We need our own brushless AC servo motor for the feed axes of our lathes and machining centres, about 1,500 a year. Our machines are sold and serviced through dealers, so a fitter with hand tools must be able to swap the motor and get at its position feedback. It's 2 kW at 2,000 rpm: 9.5 N·m all day, 28 N·m for acceleration, no brake. The amplifier is fixed: three-phase, 200 V class, 8 A continuous, 24 A peak. The drive can pull 650 N across the middle of the shaft taper and 125 N along the shaft.

It has to fit existing machines. The mounting pad is 180 mm square, with a 114.3 mm spigot bore, open inside, and four M12 socket head screws on a 200 mm circle, put in from the motor side. The hub has a 1:10 taper, no key: 28 mm at the big end, 20 mm ahead of the pad, 43 mm long, drawn up by an M16x1.5 nut. The cable hood comes down from above. It takes four M5 screws on an 85.5 mm square, our oblong power plug with two thin overheat contacts, a DB-25, and two 3 mm guide pins 66 mm apart, standing 12 mm above the plug plate. The pins get shoved sideways, say 50 N at the tip. Stay within 310 mm behind the pad, 125 mm above the shaft axis including those pins, and 30 kg.

Expect 40 °C air, coolant and oil mist outside, and oil at the shaft. Insulation class F. Bearings should last 20,000 hours without regreasing. Feedback must be good to one arc minute, and after a power cut the motor must still know where it is over at least 200 turns, with no battery to change. Works cost should stay under €900.

---

**What the brief asks of the machine**

Power fixes little by itself: 9.5 N·m × 209 rad/s = 2.0 kW. The harder limits are the 310 mm length, the mounting screws that must pass along the body, and a position that survives a power cut. The worst shaft load is 650 N at the middle of the taper, 54.5 mm ahead of the front bearing's middle.

**1. The lamination stack is the outer wall**

The M12 heads are 18 mm wide on a 200 mm circle, so the body must stay inside a radius of 91 mm at the corners. Elsewhere it can fill the pad. The section is therefore a cross, 176 mm across its 110 mm wide arms, on a 175 mm circle.

A separate case with a 6 mm wall would cut that circle to 163 mm. Torque goes with diameter squared, so the 75 mm stack would grow to about 86 mm. That still fits, but it adds a large machined casting. The cost aim decides for the bare stack, clamped between two castings by four M10 bolts in the arms. At 25 N·m each bolt pulls about 25 / (0.2 × 0.010) = 12.5 kN.

**2. Rare-earth magnets keep it short**

At rated torque the 95 mm bore carries 9.5 / (2π × 0.0475² × 0.075) = 9 kPa of shear. Ferrite has roughly a third of the remanence. Its stack would be about 225 mm long, and the motor would reach about 430 mm behind the pad.

- Eight poles face 36 slots. Each phase has 12 coils of 7 turns. I estimate 1.2 N·m per ampere when hot, so 8 A gives 9.6 N·m and 24 A gives 28.8 N·m.
- The magnets stand in two rows, turned 2.5° against each other. That is half the 5° cogging period of 36 slots and 8 poles.
- Fingers on two brass end rings space the magnets. One ring design, turned over, sets the other row.
- Each 40 g magnet pulls outward with 0.040 × 0.044 × 209² = 77 N at full speed. A wound aramid band holds them and leaves 0.7 mm of running clearance.

**3. Iron in front, aluminium behind**

The front bracket carries the flange and the loaded bearing. In aluminium, its 80 mm seat would open about 80 × 10⁻⁵ × 50 = 0.04 mm more than the bearing when warm, so it is cast iron.

The rear housing is aluminium with fins. In iron its estimated 2.7 kg would become 7.2 kg and take the motor past 30 kg. The rear bearing gets a screwed-in steel holder, so its own seat doesn't open with heat.

Both castings centre in 158 mm registers with 0.03 mm nominal play. The registers are milled true to the bore after the stack is welded.

**4. One bearing locates, the other floats**

The bearing centres are 179 mm apart, so the front reaction is 650 × 233.5 / 179 = 848 N, or about 880 N with the rotor's weight. The front bearing is a 6208. A circlip holds its inner ring, and a retainer drawn by three screws from the pilot face holds its outer ring. With 255 N of thrust, its equivalent load is 0.56 × 880 + 2.3 × 255 ≈ 1.1 kN. Against a catalogue rating of about 30 kN, fatigue life is over 150,000 hours at full speed; grease will set the limit.

The 6206 behind carries only 650 × 54.5 / 179 = 198 N from the drive, and slides under a 130 N wave washer. The stack's length can vary by 0.25 mm, which changes that force by only about a tenth.

At the root of the 28 mm shaft end, bending is 650 × 26 / 2,155 = 8 MPa, and 28 N·m adds 28,000 / 4,310 = 6.5 MPa of shear. Even trebled at a notch, both are small against the 250 MPa or so that C45 bears in rotating bending. The keyless taper needs about 3.1 kN from its nut to carry 28 N·m at a friction of 0.12.

**5. Position without a battery**

A resolver is commonly good to several arc minutes, so I buy a closed optical encoder rated at 35 arc seconds. It rides on the shaft in its own bearings. A spring tether holds its case, and its collar is tightened last, so no motor length sets its gap.

A multi-turn encoder would put both jobs in one dear bought part. Instead, a 17-tooth pinion turns wheels of 16 and 15 teeth, each with a magnet for a sensor on the board behind it. Their angles repeat only after 16 × 15 = 240 turns. At whole shaft turns their possible positions lie 22.5° and 24° apart, so simple sensors are enough.

**6. Plugs on a pedestal cast with the rear housing**

Contacts and lead bends need 10 + 4 + 11 = 25 mm under the plug plate. A box on top of the stack would put the pin tips at about 88 + 25 + 14 = 127 mm. Behind the stator, the leads can rise from inside the housing, so the pedestal's face is only 96 mm above the axis.

- 2.5 mm² phase leads are laced to the end winding. A phenolic tube parts them from the rotor.
- Three 130 °C switches in series, one on each phase, feed the two thin contacts.
- Slack lets the plate lift 40 mm while the power plug is wired, then 30 mm for the signal plug.

**7. Keeping coolant out**

A lip seal runs on the shaft. O-rings close both stator ends, the encoder housing and its cover. Foam seals the plug plate, and copper rings seal the retainer screws. Varnish and paint close the stack itself.

**Making 1,500 a year**

- Laminations: 150 per motor, or 225,000 a year, justify a progressive die. The two end plates don't, so they are laser cut.
- Brackets, encoder housing and end cover: sand cast, then machined on fits and joints. Drafted walls suit the mould. The rear bearing boss is thicker than the wall that feeds it, so its core needs chills.
- Shaft: C45, turned, hardened and ground. The rotor core is turned and shrunk on.
- Slot insulation: polyester film faced with fleece, class F, die cut and bent hot.
- Bought: bearings, seals, magnets, encoder, plugs and fasteners.

**Assembly**

1. Thread the sheets and end plates on two pins, press to height, weld, and mill the registers.
2. Line, wind and wedge the slots; fit the switches, lacing and lead guard; varnish.
3. Shrink on the core; fit rings, magnets and band; balance. Add the retainer and both bearings.
4. Seat the rotor in the front bracket, tighten the retainer and press in the seal.
5. Lower the stator over the rotor on a guide, because the magnets pull sideways. Add the rear housing and tie bolts.
6. Fit the bearing holder and encoder. Tighten the encoder's collar through the rear cable window and store its zero.
7. Fit the turn counter, board and cover, then wire and close the plug plate.

For service, four screws free the cover. Notches let a screwdriver lever off the cover and, once the board and pinion are out, the encoder housing.

**Check against the brief**

- Torque, power and speed: 9.6 and 28.8 N·m estimated, with 145 V at 2,000 rpm; to be tested. The peak has only 3% in hand for saturation; a field calculation must show whether the stack has to grow.
- Pad, spigot and taper: met, with holes on 200 mm, a 114.3 mm spigot and a 28 mm, 1:10 taper. The flange is 177.5 mm square over its draft.
- Hood: screws and pins match, at 85.5 and 66 mm. The power plug's shape and both plugs' places must be compared with the hood's drawing.
- Length behind the pad: met, 278.5 of 310 mm.
- Height above the axis: met, 110.5 of 125 mm to the pin tips.
- Mass: 27 kg estimated; to be weighed.
- Shaft loads: met, by the stresses and bearing loads above.
- Guide pins: met. 50 N gives at most 50 × 16 / 2.65 = 300 MPa in hardened stainless steel. Doubled for the undercut, that leaves 400 MPa for tightening, as hardened 420 yields above 1,000 MPa.
- 20,000 hours: fatigue life met for the two motor bearings; the life of grease, seal, encoder bearings and turn counter bushes to be tested.
- Feedback: 35 arc seconds at the encoder. That leaves 25 for the tether and the run-out of its seat, which still needs a tolerance.
- Turns after a power cut: the gears give 240, without a battery; the board's sensors and circuit are still to be designed and tested.
- 40 °C air and class F: about 120 W of loss and 32 K of housing rise estimated; to be tested.
- Coolant and oil: to be tested. The painted stack is the weakest barrier.
- Dealer service: met with hand tools, but a replaced encoder needs its zero stored again under power, and the turn count must be set again, because the wheels lose their mesh when the encoder housing comes off. Whether dealers can do both from the amplifier is still to be asked.
- €900: not costed. The bare stack, sand castings, laser-cut end plates and separate turn counter serve it.

Weak spots still open: the mounting screw heads clear the bracket by only 2.9 mm, so ordinary 24 mm washers don't fit; the buyer must say whether 20 mm ones (ISO 7092) will do. The aluminium rear register closes its play when hot (158 × 10⁻⁵ × 50 = 0.08 mm), so the housing should come off cold, and the service manual must say so.

design.py (build123d, millimetres) builds the pieces and their assembly, and ends with product, the parts list, where each made piece names the folder of its shop programs. Its other words: bodies: what moves as one, the first standing still; joins: how the copies of a body hold; joints: a tree, each at 0 in the pose drawn; couples: gears, screws, belts and cables; cables: drawn only; order: each copy with the way it comes from, and how far; show: about six seconds of the product at work; stands: false if it is held, hung or bolted down; mounted: what a wall, door or bench holds; part_of: the larger machine; carries: the load of its use; yearly: how many are made in a year; spec: the ratings, loads, sizes and flows of such a product; drives: what moves each axis; tools: tool points with their payload; tolerances: datums, sizes and fits that matter, by piece. Part 1 of 3:

FILE: design.py
import functools
import math

from build123d import *


# Brushless AC servo motor, 2 kW at 2000 rpm. In the large pieces z is the station behind the flange face, and y is up.
DRAFT = 1
SLOPE = math.tan(math.radians(DRAFT))
CAST_R = 4
LEAD_IN, FINE_LEAD_IN = 0.5, 0.3
EDGE_BREAK = 0.4  # on the cut edges that a hand meets
SLIP = 0.06  # play of a register that carries no bearing, off the spigot
SHRINK_FIT = 0.06  # between two ground faces
TAP_DRILL = {3: 2.5, 4: 3.3, 5: 4.2, 10: 8.5}
PITCH = {2.5: 0.45, 3: 0.5, 4: 0.7, 5: 0.8, 10: 1.5}
CLEARANCE = {2.5: 2.9, 3: 3.4, 4: 4.5, 5: 5.5, 10: 11}

# Section of the body: a cross on a circle, whose corners leave room for the mounting bolts
BODY = 176
LOBE = 110
LOBE_R = 7.5
WAIST_D = 175
TIE_BOLTS = [(x * 79, y * 45) for x, y in ((1, 1), (-1, 1), (-1, -1), (1, -1))]
STACK_PINS = [(y, x) for x, y in TIE_BOLTS[1::2]]
STACK_PIN_D, STACK_PIN_L = 6, 100
PIN_SEAT_D, PIN_HOLE_D, PIN_SOCKET_D, PIN_SOCKET_DEPTH = 5.97, 6.1, 6.4, 11  # in end plates, sheets and brackets
REGISTER_D, REGISTER_H, REGISTER_PLAY = 158, 2, 0.03  # the two registers set the bearings in line
FACE_RING_BORE, FACE_GROOVE_W = 160, 2.8  # the O-ring round each register
CAVITY_D = 151

# Stations. The stack is built to its height under the press, a sheet more or less, so its length holds within 0.25;
# the wave washer and the pinion's wide teeth take that up. After welding, the end plates' registers are milled true to its bore.
FRONT_END = 52.5
END_PLATE_T, SEAM_DEPTH = 2.5, 0.5
STACK, SHEET_T = 75, 0.5
SHEETS = round(STACK / SHEET_T)
STACK_START = FRONT_END + END_PLATE_T
REAR_START = STACK_START + STACK + END_PLATE_T
SQUARE_END = 189
REAR_END = 244

# Front bracket, with the usual flange of a 176 mm servo frame: holes of 13.5 on a circle of 200, and a spigot of 114.3 h7
FLANGE_T, FLANGE_CORNER_D = 16, 229
FRONT_PARTING = 9
AXIS_HEIGHT = BODY / 2 + (FRONT_END - FRONT_PARTING) * SLOPE
BOLT_CIRCLE, BOLT_HOLE = 200, 13.5  # for the machine's four M12 bolts
PILOT_D, PILOT_H, PILOT_CHAMFER = 114.3, 7, 0.5
SEAL_BOSS_D, SEAL_BOSS_H, SEAL_BOSS_FOOT = 74, 12, 2.5
SEAL_D, SEAL_W, SEAL_SEAT = 68, 8, -2
SHOULDER_BORE = 64
FRONT_FLOOR, FRONT_BOSS_D, FRONT_BOSS_END = 10, 110, 21.6
RIBS, RIB_T, RIB_END, RIB_R = 6, 7, 19, 2
RETAINER_CIRCLE, RETAINER_SCREWS, RETAINER_M = 95, 3, 5
COUNTERBORE_D, COUNTERBORE_DEPTH = 10, 7
SEALING_RING = (5.2, 8.9, 1)  # under the retainer's screws, whose holes pass the shaft seal
TIE_M = 10
TIE_THREAD = (TIE_M, 19, 24)  # size, depth of thread, depth of drill
TIE_WASHER = (10.5, 18, 1.6)

# Bearings as bore, outside, width, and what holds them
FRONT_BEARING, FRONT_BEARING_AT = (40, 80, 18), 4
REAR_BEARING, REAR_BEARING_AT = (30, 62, 16), 184
JOURNAL_FIT, SEAT_FIT = 0.005, 0.015  # k5 and H7
JOURNAL_LIMITS = ((0.002, 0.013), (0.002, 0.011))  # k5 in front and behind, over the bearing's bore
RETAINER_AT = FRONT_BEARING_AT + FRONT_BEARING[2]
RETAINER_D, RETAINER_T, RETAINER_BORE, RETAINER_RELIEF = 107, 7, 50, (70, 1)
WAVE_D, WAVE_BORE, WAVE_T, WAVE_H, WAVE_GAP = 62, 53.5, 0.8, 2.4, 10  # split, so that it clings in its bore; 4.8 high when free, it presses with 130 N
HOLDER_AT, HOLDER_D, HOLDER_PLAY, HOLDER_BORE = 206, 72, 0.02, 18
HOLDER_FLANGE_D, HOLDER_FLANGE_T, HOLDER_CIRCLE, HOLDER_THREAD = 96, 5, 84, (4, 9, 12)
CIRCLIP_T, CIRCLIP_GROOVE_D, CIRCLIP_GROOVE_W = 1.75, 37.5, 1.85  # DIN 471, 40

# Stator: 36 slots, double-layer lap winding; hot, it gives 1.2 N m an ampere and 145 V at 2000 rpm
# At the rated 8 A it loses about 120 W, so the housings stand 32 K over the air; at the peak of 24 A the coils gain 0.7 K a second.
SLOTS, COIL_SPAN, TURNS = 36, 4, 7
SLOT_ANGLE = 360 / SLOTS
STATOR_BORE, TOOTH_W = 95, 4.5
SLOT_MOUTH, SLOT_TOP, SLOT_CENTRE = 2.4, 49.5, 66.5  # radii of the slot's top and of the centre of its round bottom
WELD_GROOVES, WELD_GROOVE_D = [(BODY / 2, 28), (-BODY / 2, -28)], 2
LINER_T, CUFF, VARNISH = 0.25, 3, 0.03
LINER_TOP = SLOT_TOP + VARNISH
CAP_T, CAP_LAP, SEPARATOR_AT = 0.35, 3, 60.3  # wedge and separator are cupped caps, whose legs lap the liner
CAP_INSET = LINER_T + 2 * VARNISH
LAYERS = ((LINER_TOP + 2 * CAP_T, SEPARATOR_AT - VARNISH), (SEPARATOR_AT + 2 * CAP_T, SLOT_CENTRE, 69))  # radii of the upper and the lower coil side
END_TURN_BORE = 105.4
END_TURN = (3.5, 4.5, 6, 16, 16.7)  # beyond the stack: straight, bent back, spread, swept, into the knuckle
SWEEP_STEPS, KNUCKLE_H = 3, 4.5
TAPE_AT, TAPE_T = SEPARATOR_AT + 0.25, 0.25  # the phase tape between the layers of the end turns
PHASE_COILS, FIRST_COIL = (0, 4, 5), 70  # one phase's coils among each nine, the last two reversed; the angle of coil 0
THERMAL_SWITCH, SWITCH_R, SWITCH_ANGLES = (13, 7, 4), 60, {"U": 115, "V": 145, "W": 175}  # one on each phase, between a pair of knuckles and the links
CROWN = STACK + END_TURN[3] + KNUCKLE_H
LINK_RADII, LINK_W, LINK_T = {"U": 66.5, "V": 61, "W": 55.5}, 4, 3
LINK_AT = CROWN + THERMAL_SWITCH[2]
LEAD_D, SWITCH_LEAD_D, WIRE_D, LEAD_BEND = 3.2, 1.6, 1.1, 11
LEAD_TIES, SWITCH_TIE, LACING = (125, 135), 55, (3, 0.5)  # angles at which the leads are laced to the links; width and thickness of the tape
GUARD_D, GUARD_WALL, GUARD_AT, GUARD_L = 105, 2, 135, 56  # a tube from the end turns over the rear boss, which parts the leads from all that turns

# Rotor: 8 poles in two rows
POLES, POLE_ARC = 8, 37
POLE_PITCH = 360 / POLES
SKEW = 180 / math.lcm(SLOTS, POLES)  # half a period of the cogging, so that the rows cancel
CORE_D, CORE_BORE, CORE_SPIGOT_D = 83, 44, 70
BOND, MAGNET_T, MAGNET_L = 0.05, 5, 37.3
ROTOR_D = CORE_D + 2 * (BOND + MAGNET_T)
RING_T, BALANCE_CIRCLE, BALANCE_HOLE = 6, 82, 4
FINGER_L, FINGER_PLAY = 6, 0.1  # each end ring's fingers space one row of magnets; the play is in degrees a side
RING_PIN_D, RING_PIN_L, RING_PIN_HOLE, RING_PIN_DEPTH = 3, 10, 3.1, 5  # the pin that clocks a ring on the core
RING_PIN_AT = (0, (CORE_D + CORE_SPIGOT_D) / 4)
BAND_T, BAND_LAP = 0.25, 3
CORE_AT, CORE_L = STACK_START - RING_T, STACK + 2 * RING_T

# Shaft
TIP, TIP_THREAD, TIP_PITCH, TIP_RELIEF_D, TIP_RELIEF_W = -81, 16, 1.5, 13.7, 3
TAPER_D, TAPER_START, TAPER_END, TAPER = 28, -20, -63, 1 / 10
TAPER_SMALL_D = TAPER_D - TAPER * (TAPER_START - TAPER_END)
LAND_D, LAND_START, LAND_R, LAND_NOSE_D = 39.96, -15.5, 2.5, 38
CENTRE_D, CENTRE_DRILL = 7.5, (3.1, 9)  # a centre hole of 60 degrees
COLLAR_D, REAR_NECK_D, TAIL_D = 48, 37, 16
RELIEF_W, RELIEF_DEPTH = 2, 0.3  # grinding run-outs
STUB_D, STUB_L, STUB_FLAT, STUB_THREAD, STUB_CENTRE_D, STUB_PLAY = 6, 7.7, 2.5, (3, 9, 11.5), 3.6, 0.04

# Rear housing
REAR_PARTING, RAMP_END, NARROW_LOBE = 150, 162, 98
BARREL_D, RIDGE_W = 159, 16
FINS, FIN_T, FIN_PITCH, FIN_SPAN, FIN_ROOT_R = 4, 7, 15, 170, 2
PEDESTAL, PEDESTAL_AT, PEDESTAL_TOP, PEDESTAL_R, PEDESTAL_FOOT = 100, 192.5, 96, 6, 62
HOOD_PITCH, HOOD_THREAD = 85.5, (5, 10, 13.5)
WALL_START, WALL_END, REAR_BOSS_D, REAR_BOSS_START = 196, 204, 96, 188
CHAMBER_D, CHAMBER_REGISTER_D, CHAMBER_REGISTER_L = 136, 140, 9
WINDOW_FOOT = 56
SPOT_FACE_D, SPOT_FACE_DEPTH = 20, 2
EARTH_R, EARTH_ANGLE, EARTH_PAD_D, EARTH_AT = 58, 50, 10, WALL_START - 2
LUG_CIRCLE, LUG_THREAD = 161, (5, 12, 15.5)

# Connector plate; places on it are measured from its middle, +y to the rear
PLATE_W, PLATE_L, PLATE_T, PLATE_R = 81, 81, 2, 10
GASKET_T, SHIM = 0.8, (4, 8, 0.5)  # the plate is screwed down on shims, which squeeze the foam by 37 %
PLATE_M, POWER_M, SIGNAL_M = 4, 4, 2.5
PLATE_SCREW_PITCH, PLATE_THREAD = 66, (PLATE_M, 9.5, 12.5)
COUNTERSINK = {2.5: 5, 4: 8}  # JIS B 1111 heads
GUIDE_PINS = [(side * 33, 12.5) for side in (-1, 1)]
GUIDE_PIN_D, GUIDE_PIN_H, GUIDE_HOLE_D = 3, 14, 9.5
GUIDE_COLLAR_D, GUIDE_COLLAR_T, GUIDE_STUD_L, GUIDE_RELIEF, GUIDE_SLOT = 8, 1.2, 8, (3, 2), (0.8, 1.5)
SHELL_H, SHELL_SLANT, SHELL_PLAY = 5.9, 80, 0.3
POWER_AT, POWER_SHELL, POWER_WALL, POWER_SCREW_PITCH = -11, (45.5, 21, 3.5), 1.5, 57.5
POWER_H, POWER_DEPTH, POWER_KEY, POWER_PLAY = 5, 8.5, (3, 1), 0.8  # the key on the rear wall lets the socket in one way only
POWER_FLANGE, POWER_FLANGE_T, POWER_BACK, POWER_WINDOW = (66, 26, 5), 5, 10, (70, 28, 5)
POWER_PIN_D, SENSE_PIN_D = 3, 1.2
POWER_PINS, SENSE_PINS = [(x, 0) for x in (15, 4.5, -4.5, -15)], [(-10, 5), (-10, -5)]  # U, V, W, earth; thermal switches
# DB-25 plug to IEC 60807-3, shell size B; the shell is given inside. Twenty of its ways carry a contact.
SIGNAL_AT, SIGNAL_SHELL, SIGNAL_WALL, SIGNAL_SCREW_PITCH = 19.5, (38.96, 8.36, 2.6), 0.4, 47.04
SIGNAL_PITCH, SIGNAL_ROWS, SIGNAL_PIN_D, SIGNAL_CONTACTS = 2.77, 2.84, 1, 20
SIGNAL_FLANGE, SIGNAL_FLANGE_T, SIGNAL_BACK, SIGNAL_NUT_L, SIGNAL_WINDOW = (53.04, 12.55, 1.5), 0.8, 4.5, 3.5, (56, 15, 3)
SIGNAL_PINS = [((k - 12) * SIGNAL_PITCH / 2, (-1) ** k * SIGNAL_ROWS / 2) for k in range(25)]
BARREL_L = 4  # crimp barrels behind the plugs
WIRE_PITCH, BIGHT_R = 1.3, 6  # the signal wires' slack lies in two bights, one at each side of the rear chamber
ENCODER_BIGHT, BOARD_BIGHT = (222, 21, 42, 30), (224, -18, 46, 60)  # station, x and y of the middle, and tilt toward the front
NAMEPLATE, NAMEPLATE_AT, LABEL, LABEL_AT, FOIL_T = (78, 54, 2), 93, (25, 9, 1), 59.5, 0.3

# Encoder housing and end cover; z from the rear housing's end face
ENCODER_D, ENCODER_L, LUG_W, LUG_D = 149, 25, 15, 174
ENCODER_BORE, ENCODER_SPIGOT_L, FLOOR_AT, FLOOR_T, FLOOR_BORE = 125, 8, 4, 6, 14
O_RING_CORD, O_RING_GLAND, O_RING_GROOVE_W, O_RING_AT = 2, 1.6, 2.65, -4  # all rings are greased and squeezed 20 %
PRY_ANGLES, PRY_W, PRY_H, PRY_FLOOR_D = (110, 290), 10, 2, 141.5  # notches in both seating faces, to lever housing and cover off
GROMMET_AT, GROMMET_HOLE, GROMMET_WALL, GROMMET_SEAT_D = (0, 46), 5, 1.5, 12
GROMMET_BORE, GROMMET_D, GROMMET_LIP = 3, 8, 1.5
COVER_T, COVER_R, PAD_W, PAD_H, PAD_INNER, PAD_SLANT = 5, 2, 15, 9.5, 60.5, 40
COVER_SPIGOT_H, COVER_BORE, COVER_CIRCLE, COVER_THREAD, COVER_COUNTERBORE = 8, 113, 137, (4, 9, 12), (8, 4.5)

# Angle encoder, a closed unit that rides on the shaft in its own bearings; z from the bearing holder's back
# Its tether is screwed down before its collar is tightened, so no length of the motor bears on it.
PICKUP_AT = HOLDER_AT + HOLDER_FLANGE_T
PICKUP_D, PICKUP_BORE, PICKUP_PLAY, PICKUP_FACE, PICKUP_L = 37.5, 8, 0.01, 7, 27
PICKUP_SLEEVE_D, PICKUP_COLLAR_D, PICKUP_COLLAR, SET_SCREW_ANGLES, SET_SCREW_L = 11, 16, (1, 6), (90, 210), 4
TETHER_PITCH, TETHER_W, TETHER_T = 46, 9, 0.3
PICKUP_OUTLET = (9, 3, 6)

# Turn counter: two wheels whose angles repeat after 16 x 15 turns
MODULE, PRESSURE_ANGLE, BACKLASH = 1.25, 20, 0.1
PINION_TEETH, WHEELS = 17, {16: 210, 15: 330}  # teeth: direction from the shaft
BUSH_BORE, BUSH_D, BUSH_L, BUSH_FLANGE_D, BUSH_FLANGE_T, BUSH_FIT = 5, 9, 8, 13, 2, 0.03  # s7 outside, in a seat of H7
SPINDLE_D, SPINDLE_L, SPINDLE_COLLAR_D, SPINDLE_SEAT_D = 4.97, 10.5, 8, 4.92
WHEEL_BORE, WHEEL_HUB_D, WHEEL_TEETH_AT, WHEEL_FACE, WHEEL_H = 5, 10, 1, 5, 10.5
PINION_FACE, PINION_CHAMFER = 8, 0.4  # it overlaps the wheels by 1.5 each way
PINION_AT = REAR_END + FLOOR_AT + BUSH_FLANGE_T + WHEEL_TEETH_AT + (WHEEL_FACE - PINION_FACE) / 2
CLIP_GROOVE_D, CLIP_GROOVE_W, CLIP_T, CLIP_D, END_FLOAT = 4, 0.8, 0.7, 9, 0.2  # DIN 6799, 4
SENSOR_MAGNET = (6, 2.5)
STANDOFF_L, STANDOFF_STUD, STANDOFF_AF, STANDOFF_CIRCLE, STANDOFFS = 15, 6, 5.5, 66, 3
BOARD_D, BOARD_T, BOARD_TOP, BOARD_HOLE = 76, 1.6, 27, 3.2
SOCKET_AT, SOCKET_PITCH, SOCKET_HOLE = 20.75, 2, 0.75  # JST PH, four ways

UP, DOWN = (Align.CENTER, Align.CENTER, Align.MIN), (Align.CENTER, Align.CENTER, Align.MAX)


def polar(radius, angle):
    return radius * math.cos(math.radians(angle)), radius * math.sin(math.radians(angle))


def bolt_circle(d, count, first):
    return [polar(d / 2, first + k * 360 / count) for k in range(count)]


def square(pitch):
    return bolt_circle(pitch * math.sqrt(2), 4, 45)


FLANGE_HOLES = bolt_circle(BOLT_CIRCLE, 4, 45)
RETAINER_HOLES = bolt_circle(RETAINER_CIRCLE, RETAINER_SCREWS, 90)
HOLDER_HOLES = bolt_circle(HOLDER_CIRCLE, 4, 45)
LUG_HOLES = bolt_circle(LUG_CIRCLE, 4, 45)
COVER_HOLES = bolt_circle(COVER_CIRCLE, 4, 0)
STANDOFF_HOLES = bolt_circle(STANDOFF_CIRCLE, STANDOFFS, 30)
BALANCE_HOLES = bolt_circle(BALANCE_CIRCLE, POLES, POLE_PITCH / 4)
TETHER_HOLES = bolt_circle(TETHER_PITCH, 2, 0)
EARTH_STUD = polar(EARTH_R, EARTH_ANGLE)
HOOD_HOLES, PLATE_HOLES = square(HOOD_PITCH), square(PLATE_SCREW_PITCH)
POWER_HOLES = [(side * POWER_SCREW_PITCH / 2, POWER_AT) for side in (-1, 1)]
SIGNAL_HOLES = [(side * SIGNAL_SCREW_PITCH / 2, SIGNAL_AT) for side in (-1, 1)]
WHEEL_CENTRES = {teeth: polar(MODULE * (PINION_TEETH + teeth) / 2, angle) for teeth, angle in WHEELS.items()}
SOCKET_PINS = [(1.5 - k) * SOCKET_PITCH for k in range(4)]
PEDESTAL_FACE = Plane(origin=(0, PEDESTAL_TOP, PEDESTAL_AT), x_dir=(-1, 0, 0), z_dir=(0, 1, 0))


def section(points):
    """Half section of a turned shape, from corners (diameter, z) or (diameter, z, radius)."""
    with BuildSketch(Plane.XZ) as half:
        with BuildLine():
            Polyline(*[(p[0] / 2, p[1]) for p in points], close=True)
        make_face()
        for d, z, radius in (p for p in points if len(p) == 3):
            fillet(half.vertices().sort_by_distance((d / 2, z, 0))[0], radius)
    return half.sketch


def tapped_hole(m, thread, drill):
    Cylinder(m / 2, thread, align=DOWN, mode=Mode.SUBTRACT)
    Cylinder(TAP_DRILL[m] / 2, drill, align=DOWN, mode=Mode.SUBTRACT)


def broken_mouth(d):
    Cone(d / 2, d / 2 + EDGE_BREAK, EDGE_BREAK, align=DOWN, mode=Mode.SUBTRACT)


def rim(part, plane):
    """The outline of the part's largest face in this plane."""
    return part.faces().filter_by(plane).filter_by(lambda face: abs(plane.to_local_coords(face.center()).Z) < 1e-3).sort_by(SortBy.AREA)[-1].outer_wire()


def body_outline(z=0, grow=0, top=LOBE):
    """The body's section at station z, grown by its draft; top is the width of the upper arm."""
    half, waist = BODY / 2 + grow, WAIST_D / 2 + grow
    with BuildSketch(Plane.XY.offset(z)) as outline:
        RectangleRounded(2 * half, LOBE + 2 * grow, LOBE_R + grow)
        for side, width in ((1, top), (-1, LOBE)):
            with Locations((0, side * half / 2)):
                RectangleRounded(width + 2 * grow, half, LOBE_R + grow)
        Circle(waist)
        fillet([v for v in outline.vertices() if abs(math.hypot(v.X, v.Y) - waist) < 1e-3], CAST_R - grow)
    return outline.sketch


def flange_outline():
    with BuildSketch(Plane.XY.offset(FRONT_PARTING)) as outline:
        Rectangle(2 * AXIS_HEIGHT, 2 * AXIS_HEIGHT)
        Circle(FLANGE_CORNER_D / 2, mode=Mode.INTERSECT)
        fillet(outline.vertices(), LOBE_R)
    return outline.sketch


@functools.cache
def front_casting(stock=0):
    """Flange, wall, bearing boss and ribs, with stock on both end faces."""
    wall_top, boss_top, inside = FRONT_END + stock, FRONT_BOSS_END + stock, 2 * SLOPE
    with BuildPart() as casting:
        extrude(flange_outline(), amount=-FRONT_PARTING - stock, taper=DRAFT)
        extrude(flange_outline(), amount=FLANGE_T - FRONT_PARTING, taper=DRAFT)
        extrude(body_outline(FRONT_PARTING, AXIS_HEIGHT - BODY / 2), amount=wall_top - FRONT_PARTING, taper=DRAFT)
        revolve(section([(0, wall_top), (0, boss_top), (FRONT_BOSS_D - 2 * inside * stock, boss_top),
                         (FRONT_BOSS_D + 2 * inside * (FRONT_BOSS_END - FRONT_FLOOR), FRONT_FLOOR, CAST_R),
                         (CAVITY_D - 2 * inside * (FRONT_END - FRONT_FLOOR), FRONT_FLOOR, CAST_R),
                         (CAVITY_D + 2 * inside * stock, wall_top)]), Axis.Z, mode=Mode.SUBTRACT)
        with BuildSketch(Plane.XY.offset(FRONT_PARTING)):
            with PolarLocations((FRONT_BOSS_D + CAVITY_D) / 4, RIBS, 30):
                Rectangle((CAVITY_D - FRONT_BOSS_D) / 2 + RIB_T, RIB_T)
        extrude(amount=RIB_END - FRONT_PARTING, taper=2 * DRAFT)
        fillet(casting.edges(Select.LAST).filter_by(lambda edge: edge.length < CAVITY_D / 6), RIB_R)
    return casting.part


PILOT = [(SEAL_BOSS_D - 2 * LEAD_IN, -SEAL_BOSS_H), (SEAL_BOSS_D, -SEAL_BOSS_H + LEAD_IN), (SEAL_BOSS_D, -PILOT_H, SEAL_BOSS_FOOT),
         (PILOT_D - 2 * PILOT_CHAMFER, -PILOT_H), (PILOT_D, -PILOT_H + PILOT_CHAMFER), (PILOT_D, 0)]
SEAL_BORE = [(SEAL_D + 2 * LEAD_IN, -SEAL_BOSS_H), (SEAL_D, -SEAL_BOSS_H + 2 * LEAD_IN), (SEAL_D, SEAL_SEAT), (SHOULDER_BORE, SEAL_SEAT)]
FRONT_SEAT = [(FRONT_BEARING[1] + SEAT_FIT + 2 * LEAD_IN, FRONT_BOSS_END), (FRONT_BEARING[1] + SEAT_FIT, FRONT_BOSS_END - LEAD_IN),
              (FRONT_BEARING[1] + SEAT_FIT, FRONT_BEARING_AT), (SHOULDER_BORE, FRONT_BEARING_AT)]


def register(face, way):
    """The spigot that centres a bracket in the stator's end plate."""
    d, top = REGISTER_D - REGISTER_PLAY, face + way * REGISTER_H
    return [(CAVITY_D, top), (d - 2 * FINE_LEAD_IN, top), (d, top - way * FINE_LEAD_IN), (d, face), (CAVITY_D, face)]


def groove(d, start, width, outside):
    return section([(d, start), (outside, start), (outside, start + width), (d, start + width)])


def face_groove(face, way):
    """The O-ring's groove round a register."""
    return groove(FACE_RING_BORE, face, -way * O_RING_GLAND, FACE_RING_BORE + 2 * FACE_GROOVE_W)


def make_front_bracket():
    with BuildPart() as bracket:
        add(front_casting())
        chamfer(rim(bracket, Plane.XY).edges(), EDGE_BREAK)
        revolve(section([(0, -SEAL_BOSS_H), *PILOT, (0, 0)]), Axis.Z)
        revolve(section(register(FRONT_END, 1)), Axis.Z)
        revolve(face_groove(FRONT_END, 1), Axis.Z, mode=Mode.SUBTRACT)
        revolve(section([(0, -SEAL_BOSS_H), *SEAL_BORE, *FRONT_SEAT[::-1], (0, FRONT_BOSS_END)]), Axis.Z, mode=Mode.SUBTRACT)
        with Locations(*FLANGE_HOLES):
            Cylinder(BOLT_HOLE / 2, FLANGE_T, align=UP, mode=Mode.SUBTRACT)
            with Locations(Rot(180, 0, 0), Pos(0, 0, FLANGE_T)):
                broken_mouth(BOLT_HOLE)
        with Locations(*[(x, y, -PILOT_H) for x, y in RETAINER_HOLES]):
            Cylinder(COUNTERBORE_D / 2, COUNTERBORE_DEPTH, align=UP, mode=Mode.SUBTRACT)
            Cylinder(CLEARANCE[RETAINER_M] / 2, PILOT_H + FRONT_BOSS_END, align=UP, mode=Mode.SUBTRACT)
            with Locations(Rot(180, 0, 0)):
                broken_mouth(COUNTERBORE_D)
        with Locations(*[(x, y, FRONT_END) for x, y in TIE_BOLTS]):
            tapped_hole(*TIE_THREAD)
        with Locations(*[(x, y, FRONT_END) for x, y in STACK_PINS]):
            Cylinder(PIN_SOCKET_D / 2, PIN_SOCKET_DEPTH, align=DOWN, mode=Mode.SUBTRACT)
    return bracket.part


def slot_half_width(radius, inset=0):
    """The teeth have parallel sides, so a slot widens outward."""
    half = math.radians(SLOT_ANGLE / 2)
    return radius * math.tan(half) - (TOOTH_W / 2 + inset) / math.cos(half)


def slot_radius(inset=0):
    return SLOT_CENTRE * math.sin(math.radians(SLOT_ANGLE / 2)) - TOOTH_W / 2 - inset


def slot_outline(top, inset=0):
    with BuildSketch() as outline:
        with BuildLine():
            x, y = polar(slot_radius(inset), 90 + SLOT_ANGLE / 2)
            Polyline((SLOT_CENTRE + x, y), (top, slot_half_width(top, inset)), (top, -slot_half_width(top, inset)), (SLOT_CENTRE + x, -y))
            CenterArc((SLOT_CENTRE, 0), slot_radius(inset), -90 - SLOT_ANGLE / 2, 180 + SLOT_ANGLE)
        make_face()
    return outline.sketch


def open_slot():
    with BuildSketch() as slot:
        add(slot_outline(SLOT_TOP))
        with Locations((STATOR_BORE / 2, 0)):
            Rectangle(2 * (SLOT_TOP - STATOR_BORE / 2), SLOT_MOUTH)
    return slot.sketch


def make_stator_lamination():
    slot = open_slot()
    with BuildPart() as lamination:
        with BuildSketch():
            add(body_outline())
            Circle(STATOR_BORE / 2, mode=Mode.SUBTRACT)
            with PolarLocations(0, SLOTS):
                add(slot, mode=Mode.SUBTRACT)
            for places, d in ((TIE_BOLTS, CLEARANCE[TIE_M]), (STACK_PINS, PIN_HOLE_D), (WELD_GROOVES, WELD_GROOVE_D)):
                with Locations(*places):
                    Circle(d / 2, mode=Mode.SUBTRACT)
        extrude(amount=SHEET_T)
    return lamination.part


def make_core_end_plate():
    with BuildPart() as plate:
        with BuildSketch():
            add(body_outline(grow=-SEAM_DEPTH))
            for places, d in (([(0, 0)], REGISTER_D), (TIE_BOLTS, CLEARANCE[TIE_M]), (STACK_PINS, PIN_SEAT_D)):
                with Locations(*places):
                    Circle(d / 2, mode=Mode.SUBTRACT)
        extrude(amount=END_PLATE_T)
        mouths = plate.edges().filter_by(GeomType.CIRCLE).filter_by(lambda edge: abs(edge.radius - REGISTER_D / 2) < 1e-3)
        chamfer(mouths, LEAD_IN)  # leads the bracket's spigot in, and clears the radius at its root
    return plate.part


def make_slot_liner():
    with BuildPart() as liner:
        with BuildSketch(Plane.XY.offset(-CUFF)):
            add(slot_outline(LINER_TOP, VARNISH))
            add(slot_outline(LINER_TOP, VARNISH + LINER_T), mode=Mode.SUBTRACT)
        extrude(amount=STACK + 2 * CUFF)
    return liner.part


def cap_outline(top, inset):
    """One face of a cupped strip: its web at the radius top, and legs that follow the slot's sides."""
    with BuildSketch() as outline:
        flank = [(r, slot_half_width(r, CAP_INSET + inset)) for r in (top + inset, top + CAP_LAP)]
        Polygon(*[(r, -w) for r, w in flank], *flank[::-1], align=None)
        fillet(outline.vertices().group_by(Axis.X)[0], 2 * CAP_T - inset)
    return outline.sketch


def slot_cap(top):
    with BuildPart() as cap:
        with BuildSketch(Plane.XY.offset(-CUFF)):
            add(cap_outline(top, 0))
            add(cap_outline(top, CAP_T), mode=Mode.SUBTRACT)
        extrude(amount=STACK + 2 * CUFF)
    return cap.part


def make_slot_wedge():
    return slot_cap(LINER_TOP)


def make_slot_separator():
    return slot_cap(SEPARATOR_AT)


def strip(flank, angle, z):
    """A section at this angle and height, from its radii and half widths."""
    with BuildSketch(Plane.XY.offset(z)) as outline:
        Polygon(*[(r, -w) for r, w in flank], *flank[::-1], align=None, rotation=angle)
    return outline.sketch


def sweep_stations(side):
    """Height beyond the stack and angle of a coil side where it is spread, on its way from its slot to the knuckle."""
    _, _, spread, swept, knuckle = END_TURN
    start = 0.9 * side * COIL_SPAN * SLOT_ANGLE / 2
    return [(spread + (swept - spread) * k / SWEEP_STEPS, start * (1 - k / SWEEP_STEPS)) for k in range(SWEEP_STEPS + 1)] + [(knuckle, 0)]


def coil_side(layer, side):
    """Its stations as height, angle and flank: tight in its slot, bent back from the wedge, then spread."""
    inset, slot = CAP_INSET + CAP_T + VARNISH, side * COIL_SPAN * SLOT_ANGLE / 2
    back = (max(layer[0], END_TURN_BORE / 2), *layer[1:])

    def tight(radii):
        return [(r, slot_half_width(r, inset) if r < SLOT_CENTRE else math.sqrt(slot_radius(inset) ** 2 - (r - SLOT_CENTRE) ** 2)) for r in radii]

    spread = [(r, 0.42 * min(r, SLOT_CENTRE) * math.radians(SLOT_ANGLE)) for r in back]
    return [(END_TURN[0], slot, tight(layer)), *[(END_TURN[1], slot, tight(back))] * (back != layer), *[(out, angle, spread) for out, angle in sweep_stations(side)]]


KNUCKLE_ROOT, KNUCKLE_BORE, KNUCKLE_D = END_TURN[3] + 0.2, GUARD_D + 2 * BOND, 2 * LAYERS[1][-1] + 1


@functools.cache
def coil():
    """One diamond coil: it goes up one slot, turns over at the knuckle and comes down four slots on."""
    with BuildPart() as turns:
        for layer, side in zip(LAYERS, (-1, 1)):
            steps = coil_side(layer, side)
            loft([strip(flank, angle, -out) for out, angle, flank in steps[::-1]] + [strip(flank, angle, STACK + out) for out, angle, flank in steps], ruled=True)
        for root, crown in ((-KNUCKLE_ROOT, STACK - CROWN), (STACK + KNUCKLE_ROOT, CROWN)):
            knuckle = section([(KNUCKLE_BORE, root), (KNUCKLE_D, root), (KNUCKLE_D, crown, 3), (KNUCKLE_BORE, crown, 1)])
            revolve(knuckle.rotate(Axis.Z, -0.46 * SLOT_ANGLE), Axis.Z, 0.92 * SLOT_ANGLE)
    return turns.part


def phase_tape(way):
    """Phase insulation of one end winding, from the stack's face: a band between the layers, and a fold wherever two phases lie side by side."""
    middle, inner, outer, half = TAPE_AT + TAPE_T / 2, END_TURN_BORE / 2, KNUCKLE_D / 2, TAPE_T / 2
    with BuildPart() as fold:
        for radii, side in (((inner, middle), -1), ((middle - half / 2, outer), 1)):
            steps = [(END_TURN[1], side * COIL_SPAN * SLOT_ANGLE / 2), *sweep_stations(side)]
            loft([strip([(r, half) for r in radii], angle, way * out) for out, angle in steps], ruled=True)
        extrude(strip([(inner, half), (outer, half)], 0, way * END_TURN[3]), amount=KNUCKLE_H - 1, dir=(0, 0, way))
    with BuildPart() as tape:
        revolve(groove(2 * TAPE_AT, way * CUFF, way * (END_TURN[3] - 0.5 - CUFF), 2 * (TAPE_AT + TAPE_T)), Axis.Z)
        with Locations(*[Rot(0, 0, a + SLOT_ANGLE / 2) for phase in "UVW" for a in coil_angles(phase) if a + SLOT_ANGLE not in coil_angles(phase)]):
            add(fold.part)
    return tape.part


def make_front_phase_tape():
    return phase_tape(-1)


def make_rear_phase_tape():
    return phase_tape(1)


def coil_angles(phase):
    """The twelve coils of a phase, from its lead to the star point."""
    first = 3 * "UVW".index(phase)
    return [FIRST_COIL + k * SLOT_ANGLE for k in range(1, SLOTS + 1) if (k - first) % 9 in PHASE_COILS]


def phase_winding(phase):
    angles, radius = coil_angles(phase), LINK_RADII[phase]
    inner, outer = 2 * radius - LINK_W, 2 * radius + LINK_W
    with BuildPart() as winding:
        with Locations(*[Rot(0, 0, angle) for angle in angles]):
            add(coil())
        links = section([(inner, LINK_AT), (outer, LINK_AT), (outer, LINK_AT + LINK_T, 1), (inner, LINK_AT + LINK_T, 1)])
        revolve(links.rotate(Axis.Z, angles[0] - 2), Axis.Z, FIRST_COIL + 364 - angles[0])  # the sleeved links from coil to coil, as one laced bundle
        with Locations(*[(*polar(radius, angle), LINK_AT) for angle in angles]):
            Cylinder(1, LINK_AT - CROWN + 2, align=DOWN)
    return winding.part


def make_phase_winding_u():
    return phase_winding("U")


def make_phase_winding_v():
    return phase_winding("V")


def make_phase_winding_w():
    return phase_winding("W")


def make_star_splice():
    with BuildPart() as splice:
        Box(LINK_RADII["U"] - LINK_RADII["W"] + LINK_W, 4, LINK_T, align=UP)
        fillet(splice.edges().filter_by(Axis.X).group_by(Axis.Z)[-1], 1)
    return splice.part


def make_thermal_switch():
    with BuildPart() as switch:
        Box(*THERMAL_SWITCH, align=UP)
        fillet(switch.edges().filter_by(Axis.X).group_by(Axis.Z)[-1], 1)
    return switch.part


def make_lacing(lead_d):
    """Drawn tight round the three links and the leads that lie on them."""
    (width, thickness), span = LACING, LINK_RADII["U"] - LINK_RADII["W"] + LINK_W + 0.1
    with BuildPart() as lacing:
        with BuildSketch(Plane.XZ):
            with Locations((0, (LINK_T + lead_d) / 2)):
                RectangleRounded(span + 2 * thickness, LINK_T + lead_d + 2 * thickness, thickness)
                Rectangle(span, LINK_T + lead_d, mode=Mode.SUBTRACT)
        extrude(amount=width / 2, both=True)
    return lacing.part


def make_lead_guard():
    with BuildPart() as guard:
        revolve(groove(GUARD_D - 2 * GUARD_WALL, 0, GUARD_L, GUARD_D), Axis.Z)
    return guard.part


STUB_END = PINION_AT + STUB_L
CORE_SEAT_D, CORE_END = CORE_BORE + SHRINK_FIT, CORE_AT + CORE_L
FRONT_JOURNAL_D, REAR_JOURNAL_D = FRONT_BEARING[0] + JOURNAL_FIT, REAR_BEARING[0] + JOURNAL_FIT
REAR_JOURNAL_END = REAR_BEARING_AT + REAR_BEARING[2] + LEAD_IN
PICKUP_SEAT_D = PICKUP_BORE - PICKUP_PLAY
SHAFT_FRONT = [(TIP_THREAD - 2.5, TIP), (TIP_THREAD, TIP + 1.25), (TIP_THREAD, TAPER_END), (TAPER_SMALL_D, TAPER_END), (TAPER_D, TAPER_START),
               (TAPER_D, LAND_START, LAND_R), (LAND_NOSE_D, LAND_START), (LAND_D, LAND_START + 3), (LAND_D, FRONT_BEARING_AT - 1),
               (FRONT_JOURNAL_D, FRONT_BEARING_AT - 0.5), (FRONT_JOURNAL_D, RETAINER_AT), (COLLAR_D - 2 * LEAD_IN, RETAINER_AT), (COLLAR_D, RETAINER_AT + LEAD_IN)]
SHAFT_TAIL = [(STUB_D - STUB_PLAY - 2 * FINE_LEAD_IN, STUB_END), (STUB_D - STUB_PLAY, STUB_END - FINE_LEAD_IN), (STUB_D - STUB_PLAY, PINION_AT), (PICKUP_SEAT_D - FINE_LEAD_IN, PINION_AT),
              (PICKUP_SEAT_D, PINION_AT - LEAD_IN), (PICKUP_SEAT_D, PICKUP_AT - 1, 1), (TAIL_D, PICKUP_AT - 1), (TAIL_D, REAR_JOURNAL_END)]
SHAFT_REAR = [(REAR_JOURNAL_D - 2 * LEAD_IN, REAR_JOURNAL_END), (REAR_JOURNAL_D, REAR_JOURNAL_END - 1),
              (REAR_JOURNAL_D, REAR_BEARING_AT), (REAR_NECK_D - 2 * LEAD_IN, REAR_BEARING_AT), (REAR_NECK_D, REAR_BEARING_AT - LEAD_IN), (REAR_NECK_D, CORE_END),
              (CORE_SEAT_D - 2 * LEAD_IN, CORE_END), (CORE_SEAT_D, CORE_END - 1.5), (CORE_SEAT_D, CORE_AT), (COLLAR_D, CORE_AT)]
# Grooves as diameter, front flank, width: thread relief, circlip and three grinding run-outs
SHAFT_GROOVES = [(TIP_RELIEF_D, TAPER_END - TIP_RELIEF_W, TIP_RELIEF_W), (CIRCLIP_GROOVE_D, FRONT_BEARING_AT - CIRCLIP_GROOVE_W, CIRCLIP_GROOVE_W),
                 (FRONT_BEARING[0] - 2 * RELIEF_DEPTH, RETAINER_AT - RELIEF_W, RELIEF_W), (CORE_BORE - 2 * RELIEF_DEPTH, CORE_AT, RELIEF_W),
                 (REAR_BEARING[0] - 2 * RELIEF_DEPTH, REAR_BEARING_AT, RELIEF_W)]


def make_shaft():
    with BuildPart() as shaft:
        revolve(section([(0, TIP), *SHAFT_FRONT, *SHAFT_REAR[::-1], *SHAFT_TAIL[::-1], (0, STUB_END)]), Axis.Z)
        for d, start, width in SHAFT_GROOVES:
            revolve(groove(d, start, width, COLLAR_D + 1), Axis.Z, mode=Mode.SUBTRACT)
        with Locations(Pos(0, 0, TIP) * Rot(180, 0, 0)):
            CounterSinkHole(CENTRE_DRILL[0] / 2, CENTRE_D / 2, CENTRE_DRILL[1], 60)
        with Locations((0, 0, STUB_END)):
            tapped_hole(*STUB_THREAD)
            CounterSinkHole(TAP_DRILL[STUB_THREAD[0]] / 2, STUB_CENTRE_D / 2, STUB_L, 60)
        with Locations((0, STUB_FLAT - STUB_PLAY / 2, PINION_AT)):
            Box(STUB_D, STUB_D, STUB_L, align=(Align.CENTER, Align.MIN, Align.MIN), mode=Mode.SUBTRACT)  # drives the encoder pinion
    return shaft.part


def core_end(face, way):
    d = CORE_SPIGOT_D - 2 * BOND
    return [(d - 2 * LEAD_IN, face), (d, face + way), (d, face + way * RING_T), (CORE_D, face + way * RING_T)]


def chamfered_bore(d, start, end, size=LEAD_IN):
    return [(d + 2 * size, start), (d, start + size), (d, end - size), (d + 2 * size, end)]


def make_rotor_core():
    with BuildPart() as core:
        revolve(section([*core_end(0, 1), *core_end(CORE_L, -1)[::-1], *chamfered_bore(CORE_BORE, 0, CORE_L)[::-1]]), Axis.Z)
        for shoulder, align in ((RING_T, UP), (CORE_L - RING_T, DOWN)):
            with Locations((*RING_PIN_AT, shoulder)):
                Cylinder(RING_PIN_D / 2, RING_PIN_DEPTH, align=align, mode=Mode.SUBTRACT)
    return core.part


RING_BORE = [(CORE_D + 2 * BOND + 2 * LEAD_IN, -FINGER_L), (CORE_D + 2 * BOND, LEAD_IN - FINGER_L), (CORE_D + 2 * BOND, 0), (CORE_SPIGOT_D + 2 * LEAD_IN, 0), (CORE_SPIGOT_D, LEAD_IN)]
POCKET_ARC = POLE_ARC + 2 * FINGER_PLAY
POCKET_ANGLES = [k * POLE_PITCH + SKEW / 2 for k in range(POLES)]  # half the skew off the pin, so that the ring turned over sets the other row


def make_rotor_end_ring():
    with BuildPart() as ring:
        revolve(section([(ROTOR_D, -FINGER_L), (ROTOR_D, RING_T), (CORE_SPIGOT_D, RING_T), *RING_BORE[::-1]]), Axis.Z)
        for angle in POCKET_ANGLES:
            revolve(groove(CORE_D, -FINGER_L, FINGER_L, ROTOR_D + 1).rotate(Axis.Z, angle - POCKET_ARC / 2), Axis.Z, POCKET_ARC, mode=Mode.SUBTRACT)
        with Locations(*BALANCE_HOLES):
            Cylinder(BALANCE_HOLE / 2, RING_T, align=UP, mode=Mode.SUBTRACT)  # for balancing putty
        with Locations(RING_PIN_AT):
            Cylinder(RING_PIN_HOLE / 2, RING_T, align=UP, mode=Mode.SUBTRACT)
    return ring.part


def make_rotor_magnet():
    with BuildPart() as magnet:
        revolve(groove(CORE_D + 2 * BOND, -MAGNET_L / 2, MAGNET_L, ROTOR_D).rotate(Axis.Z, -POLE_ARC / 2), Axis.Z, POLE_ARC)
    return magnet.part


def make_magnet_band():
    with BuildPart() as band:
        revolve(groove(ROTOR_D, -BAND_LAP, STACK + 2 * BAND_LAP, ROTOR_D + 2 * BAND_T), Axis.Z)
    return band.part


RETAINER_RECESS = [(RETAINER_RELIEF[0], 0), (RETAINER_RELIEF[0], RETAINER_RELIEF[1]), (RETAINER_BORE, RETAINER_RELIEF[1])]


def make_bearing_retainer():
    with BuildPart() as retainer:
        revolve(section([*RETAINER_RECESS, (RETAINER_BORE, RETAINER_T), (RETAINER_D - 2 * LEAD_IN, RETAINER_T), (RETAINER_D, RETAINER_T - LEAD_IN),
                         (RETAINER_D, LEAD_IN), (RETAINER_D - 2 * LEAD_IN, 0)]), Axis.Z)
        with Locations(*RETAINER_HOLES):
            Cylinder(RETAINER_M / 2, RETAINER_T, align=UP, mode=Mode.SUBTRACT)
    return retainer.part


HOLDER_MOUTH = REAR_BEARING_AT - HOLDER_AT
HOLDER_FLOOR = HOLDER_MOUTH + REAR_BEARING[2] + WAVE_H
HOLDER_OUTSIDE = [(HOLDER_D - HOLDER_PLAY - 2 * LEAD_IN, HOLDER_MOUTH), (HOLDER_D - HOLDER_PLAY, HOLDER_MOUTH + 1), (HOLDER_D - HOLDER_PLAY, 0), (HOLDER_FLANGE_D, 0)]
HOLDER_INSIDE = [(REAR_BEARING[1] + SEAT_FIT + 2 * LEAD_IN, HOLDER_MOUTH), (REAR_BEARING[1] + SEAT_FIT, HOLDER_MOUTH + 1), (REAR_BEARING[1] + SEAT_FIT, HOLDER_FLOOR), (HOLDER_BORE, HOLDER_FLOOR)]


def make_bearing_holder():
    with BuildPart() as holder:
        revolve(section([*HOLDER_OUTSIDE, (HOLDER_FLANGE_D, HOLDER_FLANGE_T - LEAD_IN), (HOLDER_FLANGE_D - 2 * LEAD_IN, HOLDER_FLANGE_T),
                         (HOLDER_BORE, HOLDER_FLANGE_T), *HOLDER_INSIDE[::-1]]), Axis.Z)
        with Locations(*HOLDER_HOLES):
            Cylinder(CLEARANCE[4] / 2, HOLDER_FLANGE_T, align=UP, mode=Mode.SUBTRACT)
        with Locations(*[(x, y, HOLDER_FLOOR) for x, y in TETHER_HOLES]):
            Cylinder(3 / 2, HOLDER_FLANGE_T - HOLDER_FLOOR, align=UP, mode=Mode.SUBTRACT)
    return holder.part


def rear_outline(z, top=LOBE):
    return body_outline(z, (REAR_PARTING - REAR_START - abs(z - REAR_PARTING)) * SLOPE, top)


def barrel_outline(z, inset=0):
    """The round part: fins at the sides, ridges for the encoder housing's screws, and the shoulder under the pedestal."""
    less = (z - SQUARE_END) * SLOPE + inset
    barrel, waist = BARREL_D / 2 - less, WAIST_D / 2 + (2 * REAR_PARTING - REAR_START - z) * SLOPE - inset
    with BuildSketch(Plane.XY.offset(z)) as outline:
        with Locations(Rot(0, 0, 45), Rot(0, 0, -45)):
            Rectangle(2 * WAIST_D, RIDGE_W - 2 * less)
        with Locations(Rot(0, 0, 45)):
            Rectangle(WAIST_D, WAIST_D, align=Align.MIN)
        Circle(waist, mode=Mode.INTERSECT)
        fillet([v for v in outline.vertices() if math.hypot(v.X, v.Y) > barrel], FIN_ROOT_R - inset)
        Circle(barrel)
        with GridLocations(0, FIN_PITCH, 1, FINS):
            SlotOverall(FIN_SPAN - 2 * less, FIN_T - 2 * less)
        fillet([v for v in outline.vertices() if abs(math.hypot(v.X, v.Y) - barrel) < 1e-3], FIN_ROOT_R + inset)
    return outline.sketch


@functools.cache
def rear_casting(stock=0):
    """The outside of the rear housing, with stock on both end faces and on the pedestal; without stock, the fins' ends have their edges broken."""
    end = [barrel_outline(REAR_END + stock)] if stock else [barrel_outline(REAR_END - EDGE_BREAK), barrel_outline(REAR_END, EDGE_BREAK)]
    front, side = -PEDESTAL / 2, PEDESTAL / 2 + (PEDESTAL_AT - REAR_PARTING) * SLOPE
    half = [(side - (REAR_PARTING - PEDESTAL_AT - front) * SLOPE, front), (side, REAR_PARTING - PEDESTAL_AT), (PEDESTAL / 2 * (1 - SLOPE), -front)]
    with BuildPart() as casting:
        extrude(rear_outline(REAR_PARTING), amount=REAR_START - stock - REAR_PARTING, taper=DRAFT)
        loft([rear_outline(REAR_PARTING), rear_outline(RAMP_END, NARROW_LOBE), rear_outline(SQUARE_END, NARROW_LOBE)], ruled=True)
        loft([barrel_outline(SQUARE_END), *end], ruled=True)
        root, foot = BARREL_D - 0.3, SQUARE_END - 0.1  # the blend round the barrel's foot
        revolve(section([(0, foot), (root + 2 * CAST_R + 1, foot), (root + 2 * CAST_R + 1, foot + 0.05), (root, foot + 0.05, CAST_R), (root, foot + CAST_R + 1), (0, foot + CAST_R + 1)]), Axis.Z)
        with BuildSketch(PEDESTAL_FACE.offset(stock)) as plan:
            Polygon(*half, *[(-x, y) for x, y in half[::-1]], align=None)
            fillet([v for v in plan.vertices() if abs(abs(v.Y) + front) < 1e-3], PEDESTAL_R)
        extrude(amount=PEDESTAL_FOOT - PEDESTAL_TOP - stock)
        for angle in (5, 25, 45, 65, 85):  # the blend in front of the pedestal
            reach, rise = (PEDESTAL_R * (1 - f(math.radians(angle))) for f in (math.sin, math.cos))
            with BuildSketch(PEDESTAL_FACE.offset(BODY / 2 - 0.2 + rise - PEDESTAL_TOP)):
                with Locations((0, front + 0.1 - reach)):
                    RectangleRounded(PEDESTAL, 4 * PEDESTAL_R, PEDESTAL_R + reach, align=(Align.CENTER, Align.MIN))
        loft()
    return casting.part

@functools.cache
def rear_rooms(stock=0, past=0):
    """The cored inside: winding room, encoder chamber and the two cable windows. They run past the end faces by past."""
    front, rear = REAR_START - REGISTER_H - past, REAR_END + past
    with BuildPart() as rooms:
        revolve(section([(0, front), (CAVITY_D, front), (CAVITY_D, REAR_START), (CAVITY_D - 2 * SLOPE * (WALL_START - REAR_START), WALL_START, CAST_R),
                         (REAR_BOSS_D, WALL_START, CAST_R), (REAR_BOSS_D - 1, REAR_BOSS_START - stock), (HOLDER_D - 2 * stock, REAR_BOSS_START - stock),
                         (HOLDER_D - 2 * stock, HOLDER_AT + stock), (REAR_BOSS_D, HOLDER_AT + stock), (REAR_BOSS_D, HOLDER_AT - 0.5), (REAR_BOSS_D + 4, WALL_END),
                         (CHAMBER_D - 1, WALL_END, CAST_R), (CHAMBER_D, REAR_END - CHAMBER_REGISTER_L - 1), (CHAMBER_D, rear), (0, rear)]), Axis.Z)
        with Locations((*EARTH_STUD, EARTH_AT - stock / 2)):
            Cone(EARTH_PAD_D / 2, EARTH_PAD_D / 2 + 1, CAST_R + stock / 2, align=UP, mode=Mode.SUBTRACT)
        with BuildSketch(PEDESTAL_FACE.offset(past)):
            for at, size in ((POWER_AT, POWER_WINDOW), (SIGNAL_AT, SIGNAL_WINDOW)):
                with Locations((0, at)):
                    RectangleRounded(*size)
        extrude(amount=WINDOW_FOOT - PEDESTAL_TOP - past)
    return rooms.part


CHAMBER_REGISTER = [(CHAMBER_REGISTER_D + 2 * LEAD_IN, REAR_END), (CHAMBER_REGISTER_D, REAR_END - 3 * LEAD_IN),
                    (CHAMBER_REGISTER_D, REAR_END - CHAMBER_REGISTER_L), (CHAMBER_D - 2, REAR_END - CHAMBER_REGISTER_L)]


def make_rear_housing():
    with BuildPart() as housing:
        add(rear_casting())
        chamfer(rim(housing, PEDESTAL_FACE).edges(), EDGE_BREAK)
        revolve(section(register(REAR_START, -1)), Axis.Z)
        revolve(face_groove(REAR_START, -1), Axis.Z, mode=Mode.SUBTRACT)
        add(rear_rooms(), mode=Mode.SUBTRACT)
        revolve(section([(0, REAR_END), *CHAMBER_REGISTER, (0, REAR_END - CHAMBER_REGISTER_L)]), Axis.Z, mode=Mode.SUBTRACT)
        with Locations((0, 0, HOLDER_AT)):
            Cone(HOLDER_D / 2, HOLDER_D / 2 + LEAD_IN, LEAD_IN, align=DOWN, mode=Mode.SUBTRACT)
            with Locations(*HOLDER_HOLES):
                tapped_hole(*HOLDER_THREAD)
        with Locations((*EARTH_STUD, EARTH_AT)):
            Cylinder(4 / 2, WALL_END - EARTH_AT, align=UP, mode=Mode.SUBTRACT)
        with Locations(*[(x, y, SQUARE_END) for x, y in TIE_BOLTS]):
            Cylinder(CLEARANCE[TIE_M] / 2, SQUARE_END - REAR_START, align=DOWN, mode=Mode.SUBTRACT)
            with Locations((0, 0, -SPOT_FACE_DEPTH)):
                Cylinder(SPOT_FACE_D / 2, SPOT_FACE_DEPTH + CAST_R, align=UP, mode=Mode.SUBTRACT)
        with Locations(*[(x, y, REAR_START) for x, y in STACK_PINS]):
            Cylinder(PIN_SOCKET_D / 2, PIN_SOCKET_DEPTH, align=UP, mode=Mode.SUBTRACT)
        with Locations(*[(x, y, REAR_END) for x, y in LUG_HOLES]):
            tapped_hole(*LUG_THREAD)
        with Locations(PEDESTAL_FACE):
            with Locations(*HOOD_HOLES):
                tapped_hole(*HOOD_THREAD)  # for the machine's cable hood
                broken_mouth(HOOD_THREAD[0])
            with Locations(*PLATE_HOLES, *GUIDE_PINS):
                tapped_hole(*PLATE_THREAD)
    return housing.part


def grown(size, by):
    """Length, width and corner radius of an outline that stands off by so much."""
    return size[0] + 2 * by, size[1] + 2 * by, size[2] + by


def d_outline(grow=0):
    """The signal plug's D, wide side to the rear."""
    length, width, radius = grown(SIGNAL_SHELL, grow)
    with BuildSketch() as outline:
        Trapezoid(length + 2 * radius * (1 / math.tan(math.radians(SHELL_SLANT / 2)) - 1), width, SHELL_SLANT, rotation=180)
        fillet(outline.vertices(), radius)
    return outline.sketch


def make_connector_plate():
    with BuildPart() as plate:
        with BuildSketch():
            RectangleRounded(PLATE_W, PLATE_L, PLATE_R)
            with Locations((0, POWER_AT)):
                RectangleRounded(*grown(POWER_SHELL, POWER_PLAY), mode=Mode.SUBTRACT)
            with Locations((0, SIGNAL_AT)):
                add(d_outline(SIGNAL_WALL + SHELL_PLAY), mode=Mode.SUBTRACT)
            with Locations(*GUIDE_PINS):
                Circle(GUIDE_HOLE_D / 2, mode=Mode.SUBTRACT)
        extrude(amount=PLATE_T)
        for places, m in ((PLATE_HOLES, PLATE_M), (POWER_HOLES, POWER_M), (SIGNAL_HOLES, SIGNAL_M)):
            with Locations(*[(x, y, PLATE_T) for x, y in places]):
                CounterSinkHole(CLEARANCE[m] / 2, COUNTERSINK[m] / 2, counter_sink_angle=90)
    return plate.part


def make_plate_gasket():
    with BuildPart() as gasket:
        with BuildSketch():
            RectangleRounded(PLATE_W, PLATE_L, PLATE_R)
            for at, flange in ((POWER_AT, POWER_FLANGE), (SIGNAL_AT, SIGNAL_FLANGE)):
                with Locations((0, at)):
                    RectangleRounded(*grown(flange, 0.5), mode=Mode.SUBTRACT)
            with Locations(*PLATE_HOLES, *GUIDE_PINS):
                Circle(SHIM[1] / 2, mode=Mode.SUBTRACT)
        extrude(amount=GASKET_T)
    return gasket.part


GUIDE_HEAD = [(GUIDE_PIN_D - 0.6, GUIDE_PIN_H), (GUIDE_PIN_D, GUIDE_PIN_H - 0.3), (GUIDE_PIN_D, GUIDE_COLLAR_T), (GUIDE_COLLAR_D, GUIDE_COLLAR_T)]
GUIDE_STUD = [(PLATE_M - 2 * PITCH[PLATE_M], -GUIDE_STUD_L), (PLATE_M, -GUIDE_STUD_L + PITCH[PLATE_M]), (PLATE_M, 0), (GUIDE_COLLAR_D, 0)]


def make_guide_pin():
    with BuildPart() as pin:
        revolve(section([(0, -GUIDE_STUD_L), *GUIDE_STUD, *GUIDE_HEAD[::-1], (0, GUIDE_PIN_H)]), Axis.Z)
        revolve(groove(GUIDE_RELIEF[0], -GUIDE_RELIEF[1], GUIDE_RELIEF[1], GUIDE_COLLAR_D), Axis.Z, mode=Mode.SUBTRACT)
        with Locations((0, 0, GUIDE_PIN_H)):
            Box(GUIDE_PIN_D, *GUIDE_SLOT, align=DOWN, mode=Mode.SUBTRACT)
    return pin.part


def foil(size):
    with BuildPart() as label:
        with BuildSketch():
            RectangleRounded(*size)
        extrude(amount=FOIL_T)
    return label.part


def make_nameplate():
    return foil(NAMEPLATE)


def make_label():
    return foil(LABEL)


def make_power_plug():
    with BuildPart() as plug:
        for size, height in ((POWER_SHELL, POWER_H), (grown(POWER_SHELL, -0.5), -POWER_BACK), (POWER_FLANGE, -POWER_FLANGE_T)):
            with BuildSketch():
                RectangleRounded(*size)
            extrude(amount=height)
        with BuildSketch(Plane.XY.offset(POWER_H)):
            RectangleRounded(*grown(POWER_SHELL, -POWER_WALL))
            with Locations((0, POWER_SHELL[1] / 2 - POWER_WALL)):
                Rectangle(*POWER_KEY, align=(Align.CENTER, Align.MAX), mode=Mode.SUBTRACT)
        extrude(amount=-POWER_DEPTH, mode=Mode.SUBTRACT)
        for places, d in ((POWER_PINS, POWER_PIN_D), (SENSE_PINS, SENSE_PIN_D), ([(x, 0) for x, _ in POWER_HOLES], POWER_M)):
            with Locations(*places):
                Cylinder(d / 2, POWER_BACK, align=DOWN, mode=Mode.SUBTRACT)
    return plug.part


def make_signal_plug_shell():
    with BuildPart() as shell:
        extrude(d_outline(SIGNAL_WALL), amount=SHELL_H)
        extrude(d_outline(SIGNAL_WALL), amount=-SIGNAL_BACK + 0.5)
        with BuildSketch():
            RectangleRounded(*SIGNAL_FLANGE)
        extrude(amount=-SIGNAL_FLANGE_T)
        extrude(d_outline(), amount=SHELL_H, both=True, mode=Mode.SUBTRACT)
        with Locations(*[(x, 0) for x, _ in SIGNAL_HOLES]):
            Cylinder(SIGNAL_M, SIGNAL_NUT_L, align=DOWN)  # clinched nuts
            Cylinder(SIGNAL_M / 2, SIGNAL_NUT_L, align=DOWN, mode=Mode.SUBTRACT)
    return shell.part


def make_signal_plug_insert():
    with BuildPart() as insert:
        extrude(d_outline(), amount=-SIGNAL_BACK)
        with Locations(*SIGNAL_PINS):
            Cylinder(SIGNAL_PIN_D / 2, SIGNAL_BACK, align=DOWN, mode=Mode.SUBTRACT)
    return insert.part


def contact(d, tip, back, barrel):
    """A round-nosed pin with a crimp barrel behind the plug, which grips the wire and its insulation."""
    with BuildPart() as pin:
        revolve(section([(0, tip), (d, tip, 0.45 * d), (d, -back), (barrel, -back), (barrel, -back - BARREL_L), (0, -back - BARREL_L)]), Axis.Z)
    return pin.part


def make_power_contact():
    return contact(POWER_PIN_D, 3, POWER_BACK, 4)


def make_sense_contact():
    return contact(SENSE_PIN_D, 2.5, POWER_BACK, 2.2)


def make_signal_contact():
    return contact(SIGNAL_PIN_D, 5.2, SIGNAL_BACK, 1.7)


@functools.cache
def encoder_casting(stock=0):
    """The barrel and its four lugs, which taper from the seating face."""
    with BuildSketch(Plane.XY.offset(-stock)) as outline:
        with Locations(Rot(0, 0, 45), Rot(0, 0, -45)):
            Rectangle(2 * LUG_D, LUG_W + 2 * SLOPE * (ENCODER_L + stock))
        Circle(LUG_D / 2 + SLOPE * stock, mode=Mode.INTERSECT)
        fillet([v for v in outline.vertices() if math.hypot(v.X, v.Y) > ENCODER_D / 2 and min(abs(v.X), abs(v.Y)) > LUG_W], FIN_ROOT_R)
        Circle(ENCODER_D / 2 + SLOPE * (ENCODER_L + stock))
        fillet([v for v in outline.vertices() if abs(math.hypot(v.X, v.Y) - ENCODER_D / 2 - SLOPE * (ENCODER_L + stock)) < 1e-3], FIN_ROOT_R)
    with BuildPart() as casting:
        extrude(outline.sketch, amount=ENCODER_L + 2 * stock, taper=DRAFT)
    return casting.part
